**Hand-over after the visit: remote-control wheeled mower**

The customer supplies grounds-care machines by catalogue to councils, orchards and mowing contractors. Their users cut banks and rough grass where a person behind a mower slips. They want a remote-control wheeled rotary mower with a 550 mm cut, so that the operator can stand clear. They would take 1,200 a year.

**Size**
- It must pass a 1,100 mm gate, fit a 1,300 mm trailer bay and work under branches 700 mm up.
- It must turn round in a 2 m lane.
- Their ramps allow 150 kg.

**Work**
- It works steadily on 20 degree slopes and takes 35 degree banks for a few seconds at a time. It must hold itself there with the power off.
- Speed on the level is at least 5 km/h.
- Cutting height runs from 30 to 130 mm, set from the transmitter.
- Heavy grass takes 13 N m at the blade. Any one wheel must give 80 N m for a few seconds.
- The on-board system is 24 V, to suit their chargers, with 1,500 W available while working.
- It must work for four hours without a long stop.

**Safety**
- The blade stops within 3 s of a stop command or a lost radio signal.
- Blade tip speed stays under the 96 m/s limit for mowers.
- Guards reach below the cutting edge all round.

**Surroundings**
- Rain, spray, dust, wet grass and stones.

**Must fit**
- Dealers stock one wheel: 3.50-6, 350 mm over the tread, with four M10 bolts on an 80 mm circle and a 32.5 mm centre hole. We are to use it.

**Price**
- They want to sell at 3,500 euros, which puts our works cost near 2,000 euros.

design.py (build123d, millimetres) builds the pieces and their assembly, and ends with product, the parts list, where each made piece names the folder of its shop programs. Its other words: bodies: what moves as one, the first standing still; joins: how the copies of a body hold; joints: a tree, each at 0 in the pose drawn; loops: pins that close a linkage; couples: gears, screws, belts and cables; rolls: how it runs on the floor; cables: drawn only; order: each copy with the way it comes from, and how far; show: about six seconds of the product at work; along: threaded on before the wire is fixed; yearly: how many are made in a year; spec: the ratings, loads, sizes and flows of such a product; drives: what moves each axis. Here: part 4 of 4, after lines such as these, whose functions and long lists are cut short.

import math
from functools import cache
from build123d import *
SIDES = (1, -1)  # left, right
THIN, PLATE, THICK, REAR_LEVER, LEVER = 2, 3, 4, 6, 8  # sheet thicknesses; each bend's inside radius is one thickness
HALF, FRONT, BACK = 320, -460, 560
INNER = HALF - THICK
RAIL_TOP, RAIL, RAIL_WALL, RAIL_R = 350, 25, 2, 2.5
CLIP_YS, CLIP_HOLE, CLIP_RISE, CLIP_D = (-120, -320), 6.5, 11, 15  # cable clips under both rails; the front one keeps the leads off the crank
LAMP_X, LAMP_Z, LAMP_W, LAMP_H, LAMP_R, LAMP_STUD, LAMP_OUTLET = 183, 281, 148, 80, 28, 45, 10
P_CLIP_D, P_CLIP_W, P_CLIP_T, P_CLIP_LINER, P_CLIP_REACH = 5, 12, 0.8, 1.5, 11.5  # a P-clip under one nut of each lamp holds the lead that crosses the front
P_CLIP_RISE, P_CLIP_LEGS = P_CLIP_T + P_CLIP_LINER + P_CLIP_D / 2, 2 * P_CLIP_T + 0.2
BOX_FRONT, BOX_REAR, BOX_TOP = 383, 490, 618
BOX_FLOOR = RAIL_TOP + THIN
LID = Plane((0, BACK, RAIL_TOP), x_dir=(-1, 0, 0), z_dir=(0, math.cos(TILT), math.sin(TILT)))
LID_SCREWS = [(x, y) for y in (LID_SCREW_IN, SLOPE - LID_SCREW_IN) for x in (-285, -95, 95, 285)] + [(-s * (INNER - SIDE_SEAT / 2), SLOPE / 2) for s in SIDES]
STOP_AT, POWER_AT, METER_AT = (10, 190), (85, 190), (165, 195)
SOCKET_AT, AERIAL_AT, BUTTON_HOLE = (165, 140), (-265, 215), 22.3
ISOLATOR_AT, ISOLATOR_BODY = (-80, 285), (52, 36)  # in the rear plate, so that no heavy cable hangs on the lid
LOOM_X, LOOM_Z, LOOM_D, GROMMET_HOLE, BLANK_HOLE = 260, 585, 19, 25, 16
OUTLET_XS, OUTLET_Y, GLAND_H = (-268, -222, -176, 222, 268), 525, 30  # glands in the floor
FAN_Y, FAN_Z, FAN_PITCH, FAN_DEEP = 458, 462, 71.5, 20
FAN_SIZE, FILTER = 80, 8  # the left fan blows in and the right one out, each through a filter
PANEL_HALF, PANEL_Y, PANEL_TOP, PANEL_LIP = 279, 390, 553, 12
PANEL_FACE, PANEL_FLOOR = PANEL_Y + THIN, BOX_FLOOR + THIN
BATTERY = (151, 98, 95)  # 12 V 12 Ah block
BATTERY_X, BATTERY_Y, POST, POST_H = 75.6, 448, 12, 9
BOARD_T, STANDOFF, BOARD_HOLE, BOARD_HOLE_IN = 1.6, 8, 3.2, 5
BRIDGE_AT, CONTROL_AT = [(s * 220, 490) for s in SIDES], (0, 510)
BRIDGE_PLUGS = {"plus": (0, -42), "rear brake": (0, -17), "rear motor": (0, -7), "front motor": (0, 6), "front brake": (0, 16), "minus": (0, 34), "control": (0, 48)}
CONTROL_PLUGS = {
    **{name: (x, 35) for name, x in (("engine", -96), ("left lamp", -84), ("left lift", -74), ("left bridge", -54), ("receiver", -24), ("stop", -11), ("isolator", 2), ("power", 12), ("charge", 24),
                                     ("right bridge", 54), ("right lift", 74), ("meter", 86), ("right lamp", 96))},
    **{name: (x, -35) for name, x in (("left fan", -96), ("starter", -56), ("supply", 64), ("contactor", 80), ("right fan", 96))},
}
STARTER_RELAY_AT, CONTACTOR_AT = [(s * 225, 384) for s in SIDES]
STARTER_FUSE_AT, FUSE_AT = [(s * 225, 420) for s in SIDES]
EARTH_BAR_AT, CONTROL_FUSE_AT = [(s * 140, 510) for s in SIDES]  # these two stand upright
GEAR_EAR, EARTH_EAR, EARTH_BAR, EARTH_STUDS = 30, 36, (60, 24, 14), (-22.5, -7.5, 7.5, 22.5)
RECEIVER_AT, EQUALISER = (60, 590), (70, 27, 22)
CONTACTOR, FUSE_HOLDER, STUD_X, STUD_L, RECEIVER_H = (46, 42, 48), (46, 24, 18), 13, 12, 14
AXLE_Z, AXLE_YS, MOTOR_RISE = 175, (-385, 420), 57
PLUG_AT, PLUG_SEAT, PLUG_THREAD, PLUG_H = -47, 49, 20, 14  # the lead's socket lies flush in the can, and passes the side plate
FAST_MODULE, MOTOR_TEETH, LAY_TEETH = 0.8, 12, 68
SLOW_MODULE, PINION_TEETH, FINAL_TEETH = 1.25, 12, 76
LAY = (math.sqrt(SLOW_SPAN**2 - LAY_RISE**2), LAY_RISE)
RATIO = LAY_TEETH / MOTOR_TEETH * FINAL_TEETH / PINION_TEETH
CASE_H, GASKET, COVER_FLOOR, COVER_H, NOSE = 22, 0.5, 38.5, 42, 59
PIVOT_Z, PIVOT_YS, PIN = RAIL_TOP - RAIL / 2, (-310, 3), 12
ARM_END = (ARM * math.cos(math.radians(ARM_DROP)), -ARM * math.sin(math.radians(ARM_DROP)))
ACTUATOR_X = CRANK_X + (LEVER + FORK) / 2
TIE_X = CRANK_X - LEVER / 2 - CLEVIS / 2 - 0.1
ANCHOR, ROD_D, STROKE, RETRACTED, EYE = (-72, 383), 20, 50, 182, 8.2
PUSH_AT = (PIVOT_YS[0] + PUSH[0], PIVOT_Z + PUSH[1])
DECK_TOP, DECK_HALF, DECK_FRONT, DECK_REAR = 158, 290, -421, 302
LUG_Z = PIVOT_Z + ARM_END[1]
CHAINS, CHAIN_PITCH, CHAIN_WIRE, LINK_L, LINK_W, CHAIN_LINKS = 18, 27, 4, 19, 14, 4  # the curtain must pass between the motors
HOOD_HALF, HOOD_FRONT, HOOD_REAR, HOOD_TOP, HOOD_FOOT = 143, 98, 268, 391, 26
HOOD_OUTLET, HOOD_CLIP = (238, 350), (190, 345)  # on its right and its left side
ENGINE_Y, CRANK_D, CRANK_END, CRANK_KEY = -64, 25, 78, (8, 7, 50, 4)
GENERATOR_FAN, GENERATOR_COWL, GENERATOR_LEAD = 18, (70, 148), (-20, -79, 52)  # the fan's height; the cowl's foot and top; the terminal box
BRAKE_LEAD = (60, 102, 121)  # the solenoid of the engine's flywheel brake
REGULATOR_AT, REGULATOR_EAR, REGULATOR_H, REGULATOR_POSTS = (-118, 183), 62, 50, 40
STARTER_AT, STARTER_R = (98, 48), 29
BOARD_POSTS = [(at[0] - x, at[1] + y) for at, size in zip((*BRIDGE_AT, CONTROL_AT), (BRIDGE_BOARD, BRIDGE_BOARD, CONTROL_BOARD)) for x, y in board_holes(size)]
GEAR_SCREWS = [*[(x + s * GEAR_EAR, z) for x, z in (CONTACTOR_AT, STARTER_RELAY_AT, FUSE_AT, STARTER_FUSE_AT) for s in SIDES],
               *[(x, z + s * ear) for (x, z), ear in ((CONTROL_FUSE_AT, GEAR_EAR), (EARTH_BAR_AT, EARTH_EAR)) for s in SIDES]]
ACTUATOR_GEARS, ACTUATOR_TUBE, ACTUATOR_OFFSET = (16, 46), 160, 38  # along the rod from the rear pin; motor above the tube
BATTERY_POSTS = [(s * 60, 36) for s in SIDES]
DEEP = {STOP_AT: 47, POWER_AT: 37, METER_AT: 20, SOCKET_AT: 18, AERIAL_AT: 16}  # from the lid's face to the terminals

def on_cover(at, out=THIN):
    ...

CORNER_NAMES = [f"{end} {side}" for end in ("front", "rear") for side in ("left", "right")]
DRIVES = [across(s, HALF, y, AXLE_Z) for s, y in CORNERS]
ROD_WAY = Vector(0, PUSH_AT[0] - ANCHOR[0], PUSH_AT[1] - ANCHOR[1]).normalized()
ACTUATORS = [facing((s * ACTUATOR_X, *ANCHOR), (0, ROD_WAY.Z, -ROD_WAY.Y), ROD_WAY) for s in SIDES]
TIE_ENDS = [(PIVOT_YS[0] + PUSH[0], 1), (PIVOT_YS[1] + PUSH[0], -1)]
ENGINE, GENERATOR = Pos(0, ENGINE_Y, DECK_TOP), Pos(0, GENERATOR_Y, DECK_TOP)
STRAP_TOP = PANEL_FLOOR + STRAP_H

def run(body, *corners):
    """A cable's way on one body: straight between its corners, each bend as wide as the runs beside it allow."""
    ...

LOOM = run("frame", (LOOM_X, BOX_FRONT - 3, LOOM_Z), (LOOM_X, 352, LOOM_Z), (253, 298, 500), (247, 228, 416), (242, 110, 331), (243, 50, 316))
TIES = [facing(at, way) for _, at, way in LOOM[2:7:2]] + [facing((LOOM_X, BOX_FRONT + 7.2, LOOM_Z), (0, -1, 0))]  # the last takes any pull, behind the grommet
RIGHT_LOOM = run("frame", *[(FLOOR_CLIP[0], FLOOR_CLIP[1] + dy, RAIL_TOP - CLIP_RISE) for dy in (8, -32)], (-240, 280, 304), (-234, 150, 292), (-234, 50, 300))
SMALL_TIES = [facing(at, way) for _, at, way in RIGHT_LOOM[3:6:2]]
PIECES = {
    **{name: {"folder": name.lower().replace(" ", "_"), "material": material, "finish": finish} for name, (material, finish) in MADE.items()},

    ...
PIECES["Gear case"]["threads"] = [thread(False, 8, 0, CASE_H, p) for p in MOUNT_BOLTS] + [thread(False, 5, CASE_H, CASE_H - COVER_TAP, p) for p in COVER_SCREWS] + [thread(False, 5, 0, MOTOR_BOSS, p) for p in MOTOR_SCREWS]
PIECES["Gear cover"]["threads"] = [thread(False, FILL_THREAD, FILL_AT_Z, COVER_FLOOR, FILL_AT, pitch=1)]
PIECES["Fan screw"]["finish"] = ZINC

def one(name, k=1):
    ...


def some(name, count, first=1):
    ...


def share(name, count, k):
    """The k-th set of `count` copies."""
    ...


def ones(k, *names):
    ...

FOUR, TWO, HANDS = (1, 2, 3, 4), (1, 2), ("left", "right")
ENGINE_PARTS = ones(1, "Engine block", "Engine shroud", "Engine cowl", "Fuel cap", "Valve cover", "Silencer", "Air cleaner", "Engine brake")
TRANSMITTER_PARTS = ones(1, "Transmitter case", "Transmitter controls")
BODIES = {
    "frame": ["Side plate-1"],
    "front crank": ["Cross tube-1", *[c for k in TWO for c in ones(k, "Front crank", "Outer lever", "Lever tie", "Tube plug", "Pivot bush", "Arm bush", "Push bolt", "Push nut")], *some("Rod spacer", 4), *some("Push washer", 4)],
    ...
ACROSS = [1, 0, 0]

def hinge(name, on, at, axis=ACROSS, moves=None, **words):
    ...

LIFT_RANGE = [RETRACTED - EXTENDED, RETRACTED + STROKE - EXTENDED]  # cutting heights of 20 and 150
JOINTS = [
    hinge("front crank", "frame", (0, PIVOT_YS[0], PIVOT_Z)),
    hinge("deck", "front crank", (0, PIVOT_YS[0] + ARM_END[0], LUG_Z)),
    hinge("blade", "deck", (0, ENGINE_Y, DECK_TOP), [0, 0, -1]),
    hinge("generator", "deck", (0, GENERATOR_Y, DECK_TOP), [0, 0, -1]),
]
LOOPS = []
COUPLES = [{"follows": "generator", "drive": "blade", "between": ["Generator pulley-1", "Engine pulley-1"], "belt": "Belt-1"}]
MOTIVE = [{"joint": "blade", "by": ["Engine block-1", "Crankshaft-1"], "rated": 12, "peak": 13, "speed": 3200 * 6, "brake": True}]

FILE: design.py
for k, s, hand in zip(TWO, SIDES, HANDS):
    BODIES[f"{hand} rear crank"] = ones(k, "Rear crank", "Rear pivot bush", "Rear arm bush")
    BODIES[f"{hand} tie rod"] = [*ones(k, "Tie rod", "Tie pin", "Tie washer", "Tie split pin"), *share("Clevis", 2, k), *share("Clevis nut", 2, k)]
    BODIES[f"{hand} actuator"] = ones(k, "Actuator housing", "Actuator motor", "Actuator wiper")
    BODIES[f"{hand} rod"] = ones(k, "Actuator rod")
    BODIES[f"{hand} fan"] = ones(k, "Fan rotor")
    JOINTS += [
        hinge(f"{hand} rear crank", "frame", (s * TIE_X, PIVOT_YS[1], PIVOT_Z)),
        hinge(f"{hand} tie rod", "front crank", (s * TIE_X, *PUSH_AT)),
        hinge(f"{hand} actuator", "frame", (s * ACTUATOR_X, *ANCHOR)),
        {"name": f"{hand} lift", "type": "slide", "on": f"{hand} actuator", "moves": f"{hand} rod", "at": [s * ACTUATOR_X, *PUSH_AT], "axis": list(ROD_WAY), "range": LIFT_RANGE},
        hinge(f"{hand} fan", "frame", (s * INNER, FAN_Y, FAN_Z)),
    ]
    LOOPS += [
        {"between": [f"{hand} rod", "front crank"], "at": [s * ACTUATOR_X, *PUSH_AT], "axis": ACROSS},
        {"between": [f"{hand} tie rod", f"{hand} rear crank"], "at": [s * TIE_X, TIE_ENDS[1][0], PUSH_AT[1]], "axis": ACROSS},
        {"between": [f"{hand} rear crank", "deck"], "at": [s * TIE_X, PIVOT_YS[1] + ARM_END[0], LUG_Z], "axis": ACROSS},
    ]
    MOTIVE += [{"joint": f"{hand} lift", "by": ones(k, "Actuator housing", "Actuator rod"), "rated": 1500, "peak": 1500, "speed": 6, "brake": True},  # no brake as such: the screw locks itself
               {"joint": f"{hand} fan", "by": ones(k, "Fan frame", "Fan rotor"), "rated": 0.005, "peak": 0.01, "speed": 3000 * 6}]
for k, name, place in zip(FOUR, CORNER_NAMES, DRIVES):
    BODIES[f"{name} wheel"] = [*ones(k, "Output shaft", "Gear key", "Final gear", "Case bearing inner ring", "Wheel bearing inner ring", "Hub key", "Hub sleeve", "Hub flange", "Hub washer", "Hub nut", "Rim", "Tyre valve", "Tyre"), *share("Wheel bolt", 4, k)]
    BODIES[f"{name} lay shaft"] = [*ones(k, "Lay shaft", "Lay gear"), *share("Lay bearing inner ring", 2, k)]
    BODIES[f"{name} motor"] = ones(k, "Motor rotor", "Brake disc")
    JOINTS += [hinge(f"{name} {part}", "frame", (place * Pos(*at, CASE_H)).position) for part, at in (("wheel", (0, 0)), ("lay shaft", LAY), ("motor", (0, MOTOR_RISE)))]
    COUPLES += [{"follows": f"{name} lay shaft", "drive": f"{name} wheel", "ratio": -FINAL_TEETH / PINION_TEETH, "between": ones(k, "Lay shaft", "Final gear")},
                {"follows": f"{name} motor", "drive": f"{name} lay shaft", "ratio": -LAY_TEETH / MOTOR_TEETH, "between": ones(k, "Motor rotor", "Lay gear")}]
    # 1.11 N m at 19 A through 35.9:1 at 95%; each motor's own shunt limits it to 45 A, for 5 s. Its brake holds 2.5 x 35.9 = 90 N m.
    MOTIVE.append({"joint": f"{name} wheel", "by": ones(k, "Motor case", "Motor rotor"), "rated": 38, "peak": 90, "speed": round(3000 * 6 / RATIO), "brake": True})


def joined(how, base, *copies):
    return [[copy, base, how] for copy in copies]


JOINS = [  # all welds are MIG fillets
    *joined("press", "Rear plate-1", *some("Lid nut", 4)), *joined("press", "Box shell-1", *some("Lid nut", 4, 5)),
    *joined("press", "Electrics panel-1", *some("Panel nut", 4), *some("Standoff", len(BOARD_POSTS)), *some("Switchgear nut", len(GEAR_SCREWS))), *joined("press", "Battery strap-1", *some("Strap nut", 2)),
    *joined("weld", "Deck-1", *some("Deck lug", 4), "Draw lug-1", "Chain strip-1", *some("Corner plate", 2)), *joined("press", "Deck-1", *some("Deck nut", 10)), *joined("press", "Flap clamp-1", *some("Flap nut", 5)),
    *joined("linked", "Chain rod-1", *some("Chain", CHAINS)), ["Hood end-1", "Generator hood-1", "weld"],
    ["Generator fan-1", "Generator rotor-1", "press"], ["Generator cowl-1", "Generator stator-1", "press"], *joined("press", "Cross tube-1", *some("Tube plug", 2)), *joined("press", "Blade adapter-1", *some("Drive pin", 2), "Index pin-1"),
    *joined("glue", "Battery strap-1", "Battery pad-1", *some("Battery cushion", 2)), *joined("glue", "Electrics panel-1", *some("Battery cushion", 2, 3)),
    ["Battery meter-1", "Lid-1", "snap"], ["Lid gasket-1", "Lid-1", "glue"], ["Cable clip-5", "Box shell-1", "snap"], ["Cable clip-6", "Generator hood-1", "snap"],
    ["Receiver-1", "Box shell-1", "glue"], ["Equaliser-1", "Battery strap-1", "glue"],  # double-sided foam tape
    ["Transmitter case-1", "Generator hood-1", "rests"],  # only while parked: at work the operator carries it
]
for k in TWO:
    JOINS += [*joined("weld", one("Side plate", k), *ones(k, "Rail", "Rear post", "Lid seat"), *ones(1, "Front plate", "Rear plate", "Box shell"), one("Actuator lug", 2 * k - 1)),
              [one("Lid nut", 8 + k), one("Lid seat", k), "press"], *joined("press", one("Corner clamp", k), *some("Flap nut", 2, 4 + 2 * k)), *joined("snap", one("Rail", k), *share("Cable clip", 2, k)),
              *joined("weld", one("Rail", k), one("Actuator lug", 2 * k), one("Rear post", k), "Front plate-1", "Rear plate-1"),
              *joined("weld", "Cross tube-1", *ones(k, "Front crank", "Outer lever")), *joined("weld", one("Lever tie", k), *ones(k, "Front crank", "Outer lever")),
              *joined("press", one("Front crank", k), *ones(k, "Pivot bush", "Arm bush")), *joined("press", one("Rear crank", k), *ones(k, "Rear pivot bush", "Rear arm bush"))]
for k in FOUR:
    JOINS += [*joined("press", one("Gear case", k), *share("Dowel", 2, k)), *joined("press", one("Gear cover", k), one("Shaft seal", k)),
              *joined("press", one("Lay shaft", k), one("Lay gear", k), *share("Lay bearing inner ring", 2, k)),
              *joined("press", one("Output shaft", k), *ones(k, "Final gear", "Case bearing inner ring", "Wheel bearing inner ring")),
              [*ones(k, "Hub flange", "Hub sleeve"), "weld"]]  # on the inner side, clear of the rim


def put(copies, way=None, travel=40):
    return {"put": [copies] if isinstance(copies, str) else copies, **({"from": list(way), "travel": travel} if way else {})}


def led(copies, *path):
    return {"put": [copies] if isinstance(copies, str) else copies, "path": [list(move) for move in path]}


def group(name, *steps):
    return {"group": name, "steps": list(steps)}


def opened(*copies):
    return {"put": list(copies), "in_place": "opened"}


ABOVE, BELOW, AHEAD, BEHIND, LEFT, RIGHT = (0, 0, 1), (0, 0, -1), (0, -1, 0), (0, 1, 0), (1, 0, 0), (-1, 0, 0)
OUTSIDE, INSIDE = tuple(LID.z_dir), tuple(-LID.z_dir)
HANDED = list(zip(TWO, (LEFT, RIGHT), (RIGHT, LEFT)))


def bearing(name, k):
    return ones(k, f"{name} bearing inner ring", f"{name} bearing outer ring")


def gearmotor_steps(k, out, back):
    key_way = (0, out[0], 0)
    return [
        group(f"lay shaft {k}", put(one("Lay shaft", k)), put(one("Lay gear", k), back), put(bearing("Lay", 2 * k - 1), back), put(bearing("Lay", 2 * k), out)),
        group(f"output shaft {k}", put(one("Output shaft", k)), put(one("Gear key", k), key_way, 20), put(one("Final gear", k), back, 50), put(bearing("Case", k), back), put(bearing("Wheel", k), out, 90)),
        group(f"gear train {k}", put(f"@lay shaft {k}"), put(f"@output shaft {k}", (0, -out[0] * LAY[0], -LAY[1]))),  # meshed in the hand
        group(f"gear cover {k}", put(one("Gear cover", k)), put(one("Shaft seal", k), out)),
        group(f"gearmotor {k}", put(one("Gear case", k)), put(share("Dowel", 2, k), out), put(one("Motor gasket", k), back),
              put(ones(k, "Motor case", "Motor end cap", "Motor rotor", "Brake magnet", "Brake disc"), back), put(share("Motor screw", 4, k), back, 80), put(f"@gear train {k}", out, 60),
              put(one("Gasket", k), out, 110), put(f"@gear cover {k}", out, 110), put(share("Cover screw", 4, k), out),
              put(one("Grease plug", k), out, 15)),  # after the grease
        put(f"@gearmotor {k}", out, 90), put(share("Gearbox bolt", 4, k), back, 30), led(one("Motor plug", k), (0, 0, 10), (0, 100 if k < 3 else -100, 0)),
    ]


def wheel_steps(k, out):
    return [
        group(f"hub {k}", put(one("Hub sleeve", k)), put(one("Hub flange", k), out)),
        put(one("Hub key", k), (0, out[0], 0), 20), put(f"@hub {k}", out, 70), put(one("Hub washer", k), out), put(one("Hub nut", k), out),
        put(ones(k, "Rim", "Tyre", "Tyre valve"), out, 90), put(share("Wheel bolt", 4, k), out, 60),
    ]


ORDER = [
    group("rear plate", put("Rear plate-1"), put(some("Lid nut", 4), INSIDE, 15)),
    group("box shell", put("Box shell-1"), put(some("Lid nut", 4, 5), INSIDE, 15)),
    put("Side plate-1"), put("Rail-1", RIGHT), put("Front plate-1", AHEAD, 60), put("@rear plate", BEHIND, 60), put("@box shell", RIGHT, 680), put("Rail-2", RIGHT), put("Side plate-2", RIGHT),
    put(some("Rear post", 2), AHEAD), put(some("Actuator lug", 4), ABOVE),
    *[step for k in TWO for step in (group(f"lid seat {k}", put(one("Lid seat", k)), put(one("Lid nut", 8 + k), INSIDE, 15)), put(f"@lid seat {k}", OUTSIDE))],
    put("Grommet-1", AHEAD, 15), put("Blanking plug-1", AHEAD, 15), put(some("Gland", 5), ABOVE, 15), put(some("Gland nut", 5), BELOW, 15), put(some("Cable clip", 5), BELOW, 15),
    put("Isolator-1", AHEAD), put("Isolator nut-1", BEHIND, 20), put("Isolator key-1", BEHIND, 20),
    *[step for k, out, back in HANDED for step in (put(one("Fan filter", k), back), put(ones(k, "Fan frame", "Fan rotor"), back), put(share("Fan screw", 4, k), out, 50), put(share("Fan nut", 4, k), back, 15))],
    group("electrics", put("Electrics panel-1"), put(some("Panel nut", 4), ABOVE, 15), put(some("Standoff", len(BOARD_POSTS)), AHEAD, 15), put(some("Switchgear nut", len(GEAR_SCREWS)), AHEAD, 15),
          put([*some("Bridge board", 2), "Control board-1"], BEHIND), put(some("Board screw", len(BOARD_POSTS)), BEHIND, 15), put([*ones(1, "Contactor", "Starter relay", "Main fuse", "Starter fuse", "Control fuse", "Earth bar"), *some("Battery cushion", 2, 3)], BEHIND), put(some("Switchgear screw", len(GEAR_SCREWS)), BEHIND, 15)),
    led("@electrics", (0, 0, 33), (0, 190, 0)), put(some("Floor bolt", 4), BELOW, 20),
    *[led(battery_copy, (0, 0, 12), (0, 40, 0), (0, 0, 25), (0, 140, 0)) for battery_copy in some("Battery", 2)],
    group("strap", put("Battery strap-1"), put(some("Strap nut", 2), ABOVE, 15), put("Battery pad-1", BELOW), put("Battery cushion-1", RIGHT), put("Battery cushion-2", LEFT)),
    led("@strap", (0, 0, 35), (0, 140, 0)), put(some("Floor bolt", 2, 5), BELOW, 20), put("Equaliser-1", BEHIND, 120), led("Receiver-1", (0, 50, 0), (0, 0, -40), (0, 110, 0)),
    *[put(ones(k, "Lamp base", "Lamp light guide", "Lamp lens"), AHEAD) for k in TWO], *[put(ones(k, "P-clip band", "P-clip liner"), BEHIND, 20) for k in TWO], put(some("Lamp nut", 4), BEHIND, 20),
    *[step for k in FOUR for step in gearmotor_steps(k, *HANDED[(k - 1) % 2][1:])],
    group("front crank", put("Cross tube-1"),
          *[step for k, out, back in HANDED for step in (put(one("Front crank", k), out, 70), put(one("Lever tie", k), out), put(one("Outer lever", k), out))],
          *[step for k, out, back in HANDED for step in (put(one("Pivot bush", k), out, 15), put(one("Arm bush", k), back, 15), put(one("Tube plug", k), out, 15))]),
    put("@front crank", ABOVE, 280),
    *[step for k, out, back in HANDED for step in (
        led(ones(k, "Actuator housing", "Actuator motor", "Actuator wiper", "Actuator rod"), (0, 0, 25), (0, 40, 20), (0, 0, 60)),
        put(one("Anchor pin", k), out), put(one("Anchor washer", k), back, 15), opened(one("Anchor split pin", k)))],
    *[step for k, out, back in HANDED for step in (
        put(one("Front pivot pin", k), out, 55), put(one("Pivot washer", k), back, 15), opened(one("Pivot split pin", k)),
        group(f"rear crank {k}", put(one("Rear crank", k)), put(one("Rear pivot bush", k), out, 15), put(one("Rear arm bush", k), back, 15)),
        put(one("Rear pivot pin", k), out, 65), put(one("Pivot spacer", k), back), put(f"@rear crank {k}", back), put(one("Pivot washer", k + 2), back, 15), opened(one("Pivot split pin", k + 2)),
        group(f"tie rod {k}", put(one("Tie rod", k)), *[put(one(name, 2 * k - 1 + n), way) for name in ("Clevis nut", "Clevis") for n, way in enumerate((AHEAD, BEHIND))]),
        led(f"@tie rod {k}", (0, 0, 20), (0, 40, 0), (0, 0, 80)), put(one("Tie pin", k), out, 30), put(one("Tie washer", k), back, 15), opened(one("Tie split pin", k)),
        put(share("Rod spacer", 2, k), (0, -1, 0.6), 50), put(one("Push washer", 2 * k - 1), out, 15), put(one("Push bolt", k), out, 95), put(one("Push washer", 2 * k), back, 30), put(one("Push nut", k), back, 30))],
    group("hood", put("Generator hood-1"), put("Hood end-1", BEHIND), put("Gland-6", LEFT, 15), put("Gland nut-6", RIGHT, 15), put("Cable clip-6", LEFT, 15)),
    group("flap clamp", put("Flap clamp-1"), put(some("Flap nut", 5), AHEAD, 15)),
    *[group(f"corner clamp {k}", put(one("Corner clamp", k)), put(some("Flap nut", 2, 4 + 2 * k), BEHIND, 15)) for k in TWO],
    group("adapter", put("Blade adapter-1"), put([*some("Drive pin", 2), "Index pin-1"], BELOW, 20)),
    group("deck", put("Deck-1"), put([*some("Deck lug", 4), "Draw lug-1"], ABOVE), put("Chain strip-1", BELOW, 90), put(some("Corner plate", 2), BELOW), put(some("Deck nut", 6), BELOW, 15), put(some("Deck nut", 4, 7), ABOVE, 15),
          put(some("Chain", CHAINS), BELOW), put("Chain rod-1", LEFT, 560), opened(*some("Chain split pin", 2)),
          put("Rear flap-1", BELOW, 110), put("@flap clamp", AHEAD, 20), put(some("Flap bolt", 5), BEHIND, 25),
          put(some("Corner flap", 2), BELOW, 110), put("@corner clamp 1", BEHIND, 20), put("@corner clamp 2", BEHIND, 20), put(some("Flap bolt", 4, 6), AHEAD, 25),
          put([*ENGINE_PARTS, "Crankshaft-1"], ABOVE, 100), put(some("Engine bolt", 3), BELOW),
          put(ones(1, "Generator stator", "Generator rotor", "Generator fan", "Generator cowl"), ABOVE, 70), put(some("Generator bolt", 4), BELOW), put(some("Generator nut", 4), ABOVE, 20), put("Draw nut-1", ABOVE, 20), put("Draw bolt-1", BEHIND, 50),
          put("Regulator-1", ABOVE), put(some("Regulator bolt", 2), ABOVE, 20), put(ones(1, "Crank key", "Generator key"), LEFT, 20), put(ones(1, "Engine pulley", "Generator pulley"), BELOW, 80),
          put("Pulley washer-1", BELOW), put("Pulley nut-1", BELOW),
          {"put": ["Belt-1"], "in_place": "wound"},  # endless: slipped over both pulleys with the generator slid forward
          put("Belt tray-1", BELOW, 110), put(some("Tray bolt", 4), BELOW),
          put("@adapter", BELOW, 80), put("Blade-1", BELOW), put("Blade washer-1", BELOW), put("Blade bolt-1", BELOW, 60), put("@hood", ABOVE, 300), put(some("Hood bolt", 4), ABOVE, 20)),
    put("@deck", BELOW, 350),
    *[step for k, out, back in HANDED for step in (put([one("Deck pin", n) for n in (k, k + 2)], back, 32), led([one("Deck washer", n) for n in (k, k + 2)], (16 * out[0], 0, 0), (0, 0, -180)), opened(*[one("Deck split pin", n) for n in (k, k + 2)]))],
    *[step for k in FOUR for step in wheel_steps(k, HANDED[(k - 1) % 2][1])],
    {"put": some("Cable tie", len(TIES)) + some("Small cable tie", len(SMALL_TIES)), "in_place": "tied"},
    group("lid", put("Lid-1"), put("Lid gasket-1", INSIDE, 15), put(ones(1, "Stop button", "Power button", "Charge socket", "Aerial", "Battery meter"), OUTSIDE, 60),
          put(ones(1, "Stop button nut", "Power button nut", "Charge socket nut", "Aerial nut"), INSIDE, 60)),
    put("@lid", OUTSIDE, 70), put(some("Lid screw", len(LID_SCREWS)), OUTSIDE, 20), put(TRANSMITTER_PARTS, ABOVE),
]


def cable(d, finish, *corners, then=()):
    """It starts on the frame; `then` is its run on a moving body, after a free span."""
    return {"d": d, "finish": finish, "through": run("frame", *corners) + list(then)}


def out_of(at, y):
    """From a terminal that faces the lid, straight back as far as y."""
    return at, (at[0], y, at[2])


def into(at, y):
    return out_of(at, y)[::-1]


def socket(board_at, place, across=0):
    return board_at[0] - place[0] + across, PANEL_Y + STANDOFF + BOARD_T, board_at[1] + place[1]


def on_control(name, across=0):
    return socket(CONTROL_AT, CONTROL_PLUGS[name], across)


def on_bridge(s, name):
    return socket(BRIDGE_AT[s < 0], BRIDGE_PLUGS[name])


def on_stud(at, size, along, lug=0):
    """The stud so far (across, up) from its block's middle; a second lug lies under the first."""
    return at[0] + along[0], PANEL_FACE + size[2] + STUD_L - 7 * lug, at[1] + along[1]


def leaving(at, way, straight):
    return at, Vector(at) + Vector(way) * straight


def reaching(at, way, straight):
    return leaving(at, way, straight)[::-1]


def to_lid(at, straight, across=0):
    """Squarely into the back of a control."""
    return [(on_cover(at) * Pos(across, 0, -DEEP[at] - gap)).position for gap in (straight, 0)]


def to_post(post, way, straight):
    """Onto a battery's post from that way."""
    end = Vector(post) + Vector(way[0] * POST / 2, way[1] * POST / 2, way[2] * POST_H / 2)
    return end + Vector(way) * straight, end


def beside(way, place):
    """A bundle's way, moved to one cable's place (across, up) in it."""
    return [[body, [round(v, 2) for v in Vector(at) + Vector(place[0], on[2] * place[1], -on[1] * place[1])], on] for body, at, on in way]


def by_loom(d, start, y, place, then):
    """From a socket, back to y, along the box and out through the loom, in which it lies at (across, up)."""
    x, z = LOOM_X + place[0], LOOM_Z + place[1]
    return cable(d, SHEATH, *out_of(start, y), (x, y, z), (x, BOX_FRONT + 11, z), then=beside(LOOM, place) + then)


def down_outlet(k, place):
    """Through a gland in the floor, in which it lies at (x, y)."""
    return [(OUTLET_XS[k] + place[0], OUTLET_Y + place[1], z) for z in (BOX_FLOOR + GLAND_H + 26, BOX_FLOOR + GLAND_H - 3, RAIL_TOP - 5, RAIL_TOP - 36)]


def under_rail(s, place, start, end):
    """Through the clips under that rail, in which it lies at (outward, up)."""
    return [(s * (INNER - RAIL / 2 + place[0]), y, RAIL_TOP - RAIL - CLIP_RISE + place[1]) for y in (start, CLIP_YS[0] + 6, CLIP_YS[1] - 6, end)]


def to_motor(s, y):
    return reaching((s * (HALF - GASKET + PLUG_AT), y, AXLE_Z + MOTOR_RISE + PLUG_SEAT + PLUG_H), ABOVE, 30)


def to_front_motor(s):
    """Under the rail until it is past the crank, then inboard to the plug."""
    return *under_rail(s, (-3, 0), -63, -339), (s * 288, -352, 322), *to_motor(s, AXLE_YS[0])


def to_lamp(s):
    return (s * LAMP_X, -420, LAMP_Z), (s * LAMP_X, FRONT + 8, LAMP_Z)


def across_front():
    """From the left rail along the front plate, through both P-clips, and round a loop into the right lamp."""
    y, z, loop = FRONT + PLATE + P_CLIP_RISE, LAMP_Z + P_CLIP_REACH, 35
    behind, outlet = to_lamp(-1)
    return (LAMP_X + LAMP_STUD + loop, y, z), (-LAMP_X - loop, y, z), (-LAMP_X - loop, behind[1], LAMP_Z), behind, outlet


def to_actuator(s):
    """Into the top of its gear housing, from inboard."""
    centre, way = ACTUATORS[s < 0] * Pos(sum(ACTUATOR_GEARS) / 2, 0, ACTUATOR_OFFSET), Vector(0, -s * 0.8, 0.6)
    return run(f"{HANDS[s < 0]} actuator", *[(centre * Pos(way * r)).position for r in (30, 21.5)])


def past_hood(place):
    """In a slack arch to the clip on the hood, then down and forward under the tank."""
    x, y = HOOD_HALF + CLIP_RISE, HOOD_CLIP[0]
    return beside(run("deck", (x, 290, 330), (x, 268, 412), (x, y, 412), (x, y, HOOD_CLIP[1] + 6), (x, y, 228), (x, 90, 228)), place)


def to_starter(place, z):
    out = HOOD_HALF + CLIP_RISE + place[0] + 8
    return past_hood(place) + run("deck", (out, 25, z), (out, STARTER[1], z), (*STARTER, z))


def to_regulator(s):
    """Through the gland in the hood's side, and down on the regulator's terminals."""
    y, z = HOOD_OUTLET[0], HOOD_OUTLET[1] + 4 * s
    post = (REGULATOR_AT[0] + 6 * s, REGULATOR_AT[1] + REGULATOR_POSTS)
    return run("deck", (-HOOD_HALF - 8, y, z), (THIN + GLAND_H - HOOD_HALF, y, z), (-60 + 5 * s, y, z), (*post, 268 - 3 * s), (*post, REGULATOR_TOP))


def to_fan(s):
    x = s * (INNER - FILTER - FAN_DEEP / 2)
    return (x, FAN_Y, FAN_Z + 60), (x, FAN_Y, FAN_Z + FAN_SIZE / 2)


PLUS, MINUS, SHEATH = "red plastic", "black rubber", "black rubber"
TOP_POST, LINK_POST, MID_POST, ZERO_POST = [(x + px, BATTERY_Y + py, PANEL_FLOOR + BATTERY[2] + POST_H / 2) for x in (-BATTERY_X, BATTERY_X) for px, py in BATTERY_POSTS[::-1]]
INBOARD, OUTBOARD = (STUD_X, 0), (-STUD_X, 0)  # the two studs of a block on the right; on the left they change places
FUSE_IN, FUSE_OUT = [on_stud(FUSE_AT, FUSE_HOLDER, stud) for stud in (INBOARD, OUTBOARD)]
STARTER_FUSE_IN, STARTER_FUSE_OUT = [on_stud(STARTER_FUSE_AT, FUSE_HOLDER, stud) for stud in (OUTBOARD, INBOARD)]
STARTER_RELAY_OUT, STARTER_RELAY_IN = [on_stud(STARTER_RELAY_AT, CONTACTOR, stud) for stud in (OUTBOARD, INBOARD)]
CONTACTOR_IN, CONTACTOR_OUT = [[on_stud(CONTACTOR_AT, CONTACTOR, stud, lug) for lug in (0, 1)] for stud in (INBOARD, OUTBOARD)]
CONTROL_FUSE_OUT, CONTROL_FUSE_IN = [on_stud(CONTROL_FUSE_AT, FUSE_HOLDER, (0, s * STUD_X)) for s in SIDES]

EARTH = [[on_stud(EARTH_BAR_AT, EARTH_BAR, (0, up), lug) for lug in (0, 1)] for up in EARTH_STUDS]
ISOLATOR_OUT, ISOLATOR_IN = [[(ISOLATOR_AT[0] + s * STUD_X, BACK - PLATE - ISOLATOR_BODY[1] - STUD_L + 7 * lug, ISOLATOR_AT[1]) for lug in (0, 1)] for s in SIDES]
ISOLATOR_SWITCH = (ISOLATOR_AT[0] - ISOLATOR_BODY[0] / 2, BACK - PLATE - ISOLATOR_BODY[1] / 2, ISOLATOR_AT[1])
CONTACTOR_COIL, STARTER_COIL = [(x - math.copysign(CONTACTOR[0] / 2, x), 415, z) for x, z in (CONTACTOR_AT, STARTER_RELAY_AT)]
RECEIVER_LEADS = [(RECEIVER_AT[0] + s * 12, BOX_FRONT + THIN + RECEIVER_H, RECEIVER_AT[1]) for s in SIDES]
EQUALISER_LEADS = [(x, BATTERY_Y + EQUALISER[1] / 2, STRAP_TOP + EQUALISER[2] / 2) for x in (-25, MID_POST[0], 28)]
ENGINE_BRAKE, PHASES = (ENGINE * Pos(BRAKE_LEAD)).position, (GENERATOR * Pos(GENERATOR_LEAD)).position
REGULATOR_TOP = DECK_TOP + REGULATOR_H + POST_H
STARTER = (STARTER_AT[0] + STARTER_R, ENGINE_Y + STARTER_AT[1])

# Rails: 24 V from two 12 Ah blocks in series, through the 100 A main fuse and the isolator (10 mm2); 76 A steady, and the controller allows 150 A in all for 5 s.
#   The generator (54 A) joins behind the isolator. Its 27.4 V is the blocks' float voltage, and all that limits their charging current; below 24 V the controller eases the drives.
#   24 V drive rail behind the contactor, 38 A a side (10 mm2). All returns meet on the earth bar, two lugs a stud at most.
#   24 V, 8 A to the control board (2.5 mm2) behind a 20 A fuse at its source. Fuses there: lift 10 A, charge socket 7.5 A, wheel brakes 3 A, lamps 2 A, engine 2 A,
#   and 2 A for the 0.8 A that passes the power button: coils, fans, meter, gate drivers (12 V, 0.1 A on each bridge board) and controller (5 V, 0.2 A).
#   12 V, 60 A for the starter, from the lower block through its own 100 A fuse and the starter relay: that cable is dead unless it cranks. The equaliser refills this block.
# Wheel motors: each side's bridge board, where each motor has its own 40 A fuse, shunt and XT60; its lead has 2 x 4 mm2, and 2 x 0.5 mm2 to the brake socket beside the XT60.
# Wheel brakes: relay K3 of the control board. Actuators: relays K4 and K5, with a shunt that stops a jam at 7 A, 2 x 1 mm2. Lamps: relay K2. Engine brake and ignition: relay K1.
# Contactor and starter relay: a transistor each. Stop button and the isolator's auxiliary contact: in series with every coil.
#   So a stop, a lost signal, a broken lead or a loss of power opens the contactor, sets the four wheel brakes, brakes the flywheel and earths the ignition.
# Receiver: 5 V and its serial line from the control board. There are no encoders.
# Plugs at the control board, JST, keyed by series and poles: power button PH 2, lamps PH 3, isolator PH 4, engine PH 5, fans and meter XH 2, receiver XH 3,
#   stop button XH 4, contactor XH 5, starter relay XH 6, bridges XH 8, actuators VH 2, charge socket VH 3. A lead of two wires takes its plug's outer poles.
CABLES = [
    # Batteries, fuses, isolator, contactor and earth bar
    cable(7, PLUS, to_post(LINK_POST, LEFT, 0)[1], to_post(MID_POST, RIGHT, 0)[1]),
    cable(7, PLUS, *to_post(TOP_POST, RIGHT, 27)[::-1], (-168, 453, 446), *reaching(FUSE_IN, LEFT, 34)),
    cable(7, PLUS, *leaving(FUSE_OUT, BEHIND, 21), (-204, 501, 400), *down_outlet(2, (-4, 2)), (-164, 518, 289), *reaching(ISOLATOR_IN[0], RIGHT, 14)),
    cable(7, PLUS, *leaving(ISOLATOR_OUT[0], AHEAD, 33), (-114, 496, 302), (-157, 505, 307), *down_outlet(2, (4, 2))[::-1], (-190, 499, 412), *reaching(CONTACTOR_IN[0], BEHIND, 19)),
    cable(7, PLUS, *leaving(CONTACTOR_IN[1], LEFT, 19), (-172, 456, 465), (-159, 456, 488), *reaching(CONTROL_FUSE_IN, BEHIND, 10)),
    cable(7, PLUS, *leaving(CONTACTOR_OUT[0], BEHIND, 31), (-201, 472, 407), (-133, 514, 406), (138, 516, 406), (173, 491, 423), *into(on_bridge(1, "plus"), 423)),
    cable(7, PLUS, *leaving(CONTACTOR_OUT[1], RIGHT, 12), (-291, 445, 418), (-233, 429, 430), *into(on_bridge(-1, "plus"), 420)),
    cable(7, MINUS, *leaving(EARTH[0][0], BEHIND, 13), (140, 463, 481), *to_post(ZERO_POST, ABOVE, 16)),
    cable(7, MINUS, *out_of(on_bridge(1, "minus"), 440), (180, 440, 530), *reaching(EARTH[2][0], LEFT, 20)),
    cable(7, MINUS, *out_of(on_bridge(-1, "minus"), 445), (-120, 445, 508), (60, 440, 505), *reaching(EARTH[1][0], RIGHT, 30)),
    *[cable(2.5, finish, *out_of(lead, 474), *to_post(post, ABOVE, 12)) for finish, lead, post in zip((PLUS, PLUS), EQUALISER_LEADS, (TOP_POST, MID_POST))],
    cable(2.5, MINUS, *out_of(EQUALISER_LEADS[2], 474), (90, 484, 458), *to_post(ZERO_POST, RIGHT, 15)),
    # Control board, receiver and fans
    cable(4, PLUS, *out_of(on_control("supply", -2.5), 430), (-90, 430, 523), *reaching(CONTROL_FUSE_OUT, LEFT, 20)),
    cable(4, MINUS, *out_of(on_control("supply", 2.5), 420), (-29, 422, 499), (107, 421, 532), *reaching(EARTH[3][1], RIGHT, 12)),
    cable(4, SHEATH, *out_of(on_control("contactor"), 420), (-208, 486, 467), (-182, 430, 402), *reaching(CONTACTOR_COIL, LEFT, 14)),
    cable(4, SHEATH, *out_of(on_control("starter"), 420), (164, 427, 453), (171, 427, 419), *reaching(STARTER_COIL, RIGHT, 12)),
    cable(4, SHEATH, *out_of(on_control("isolator"), 420), (-80, 460, 504), (-245, 481, 414), *down_outlet(2, (0, -4.5)), (-120, 518, 338), *reaching(ISOLATOR_SWITCH, RIGHT, 23)),
    cable(4, SHEATH, *out_of(on_control("receiver"), 424), *into(RECEIVER_LEADS[1], 424)),
    cable(6, SHEATH, *out_of(on_control("left bridge"), 452), (140, 460, 550), *into(on_bridge(1, "control"), 452)),
    cable(6, SHEATH, *out_of(on_control("right bridge"), 420), (-149, 440, 565), *into(on_bridge(-1, "control"), 420)),
    cable(3, SHEATH, *out_of(on_control("left fan"), 420), (252, 451, 494), (279, 456, 507), *to_fan(1)),
    cable(3, SHEATH, *out_of(on_control("right fan"), 430), (-160, 436, 474), (-260, 436, 520), *to_fan(-1)),
    # Each lead of the lid lies in a loop under the roof and ends in a plug: the lid comes 300 away with all of them on
    cable(4, SHEATH, *out_of(on_control("stop"), 443), (-59, 436, 604), (-135, 425, 590), (-178, 459, 601), (-45, 439, 587), (-43, 443, 561), *to_lid(STOP_AT, 39)),
    cable(4, SHEATH, *out_of(on_control("power"), 436), (-22, 504, 552), (-170, 417, 577), (-188, 481, 521), (-73, 422, 605), (-92, 450, 548), *to_lid(POWER_AT, 10)),
    cable(4, SHEATH, *out_of(on_control("meter"), 424), (-107, 405, 566), (-289, 441, 610), (-291, 531, 574), (-254, 466, 552), *to_lid(METER_AT, 35)),
    cable(5, SHEATH, *out_of(on_control("charge"), 521), (-68, 395, 587), (-227, 393, 589), (-268, 451, 509), (-211, 498, 487), *to_lid(SOCKET_AT, 34)),
    cable(2.5, SHEATH, *out_of(RECEIVER_LEADS[0], 415), (72, 430, 608), (-30, 440, 610), (-30, 478, 604), (230, 478, 580), *to_lid(AERIAL_AT, 16)),
    # The loom on the left
    by_loom(9, on_bridge(1, "front motor"), 429, (5, 0), run("frame", (249, 19, 311), (243, -21, 296), *to_front_motor(1))),
    by_loom(6, on_control("left lift"), 440, (-6, 0), run("frame", (236, 30, 313), (232, -32, 314), (238, -50, 400)) + to_actuator(1)),
    by_loom(5, on_control("right lamp"), 447, (-1.5, 6), run("frame", (261, -6, 321), (260, -17, 318), *under_rail(1, (3.9, 2.6), -55, FRONT + PLATE + P_CLIP_RISE), *across_front())),
    by_loom(5, on_control("left lamp"), 430, (-1.5, -6), run("frame", (242, 20, 303), (245, -26, 278), *under_rail(1, (3.9, -2.6), -57, -415), *to_lamp(1))),
    # Under the box and along the right side, where the motor's lead lies in clips under the rail, away from the exhaust
    cable(9, SHEATH, *out_of(on_bridge(-1, "front motor"), 423), (-268, 497, 484), *down_outlet(0, (4.6, 0)), (-259, 473, 318), then=beside(RIGHT_LOOM, (-3, 0)) + run("frame", (-239, 16, 302), (-245, -12, 299), *to_front_motor(-1))),
    cable(9, SHEATH, *out_of(on_bridge(-1, "rear motor"), 420), (-284, 503, 442), *down_outlet(0, (-4.6, 0)), (-291, 475, 320), *to_motor(-1, AXLE_YS[1])),
    cable(6, SHEATH, *out_of(on_control("right lift"), 429), (-184, 465, 498), (-238, 485, 459), *down_outlet(1, (-3.6, 0)), (-231, 484, 324), then=beside(RIGHT_LOOM, (4.5, 0)) + run("frame", (-228, 24, 314), (-233, -1, 332), (-235, -47, 390)) + to_actuator(-1)),
    cable(9, SHEATH, *out_of(on_bridge(1, "rear motor"), 420), (235, 455, 456), *down_outlet(4, (0, 0)), (296, 479, 320), *to_motor(1, AXLE_YS[1])),
    # Generator, starter and engine brake; each run to the deck has a loop for the whole lift
    cable(7, SHEATH, *leaving(EARTH[0][1], RIGHT, 11), (68, 476, 507), (-149, 515, 475), (-161, 530, 441), *down_outlet(1, (3.2, 0)), (-220, 515, 302), (-227, 498, 255), (-219, 415, 319), (-211, 404, 319), then=to_regulator(1)),
    cable(7, SHEATH, *leaving(ISOLATOR_OUT[1], BELOW, 18), (-92, 470, 228), (-116, 429, 200), (-156, 370, 283), (-173, 309, 306), then=to_regulator(-1)),
    {"d": 12, "finish": SHEATH, "through": run("deck", *leaving(PHASES, ABOVE, 80), *reaching((REGULATOR_AT[0], REGULATOR_AT[1] - REGULATOR_POSTS, REGULATOR_TOP), ABOVE, 73))},
    cable(7, PLUS, *to_post(MID_POST, BEHIND, 24)[::-1], (150, 510, 445), (178, 470, 425), *reaching(STARTER_FUSE_IN, RIGHT, 28)),
    cable(7, PLUS, *leaving(STARTER_FUSE_OUT, LEFT, 28), *reaching(STARTER_RELAY_IN, LEFT, 28)),
    cable(7, SHEATH, *leaving(STARTER_RELAY_OUT, BEHIND, 17), (240, 485, 417), *down_outlet(3, (3.6, 2)), (213, 487, 302), (183, 376, 301), then=to_starter((3.6, -1.4), 228)),
    cable(7, SHEATH, *leaving(EARTH[1][1], LEFT, 17), (180, 490, 489), (210, 520, 443), *down_outlet(3, (-3.6, 2)), (181, 468, 309), (168, 421, 313), then=to_starter((-3.6, -1.4), 219)),
    cable(5, SHEATH, *out_of(on_control("engine"), 434), (162, 484, 504), (198, 480, 502), *down_outlet(3, (0, -4)), (202, 453, 311), (180, 372, 311), then=past_hood((0, 4.6)) + run("deck", (162, 67, 240), (181, 53, 248), *reaching(ENGINE_BRAKE, LEFT, 59))),
]

product = {
    "name": "Remote-control wheeled lawn mower, 550 mm cut",
    "yearly": 1200,
    "pieces": PIECES, "bodies": BODIES, "joins": JOINS, "joints": JOINTS, "loops": LOOPS, "couples": COUPLES, "drives": MOTIVE, "cables": CABLES, "order": ORDER,
    "rolls": {"along": [0, -1, 0], "wheels": [[f"{name} wheel", one("Tyre", k)] for k, name in zip(FOUR, CORNER_NAMES)]},
    "show": [
        {"move": {"left lift": 30}, "seconds": 1.2},
        {"light": True, "seconds": 0.3},
        {"move": {"left lift": -8, "blade": 720}, "seconds": 1.5},
        {"move": {"roll": 900, "blade": 2880}, "seconds": 2.5, "steady": True},
        {"move": {"left lift": 0, "blade": 3600}, "seconds": 0.8},
    ],
    "spec": {"grams": 145000, "volts": 24, "watts": 1500, "loads": [{"joint": "blade", "newton_metres": 13}, {"joint": "front left wheel", "newton_metres": 80}]},
}
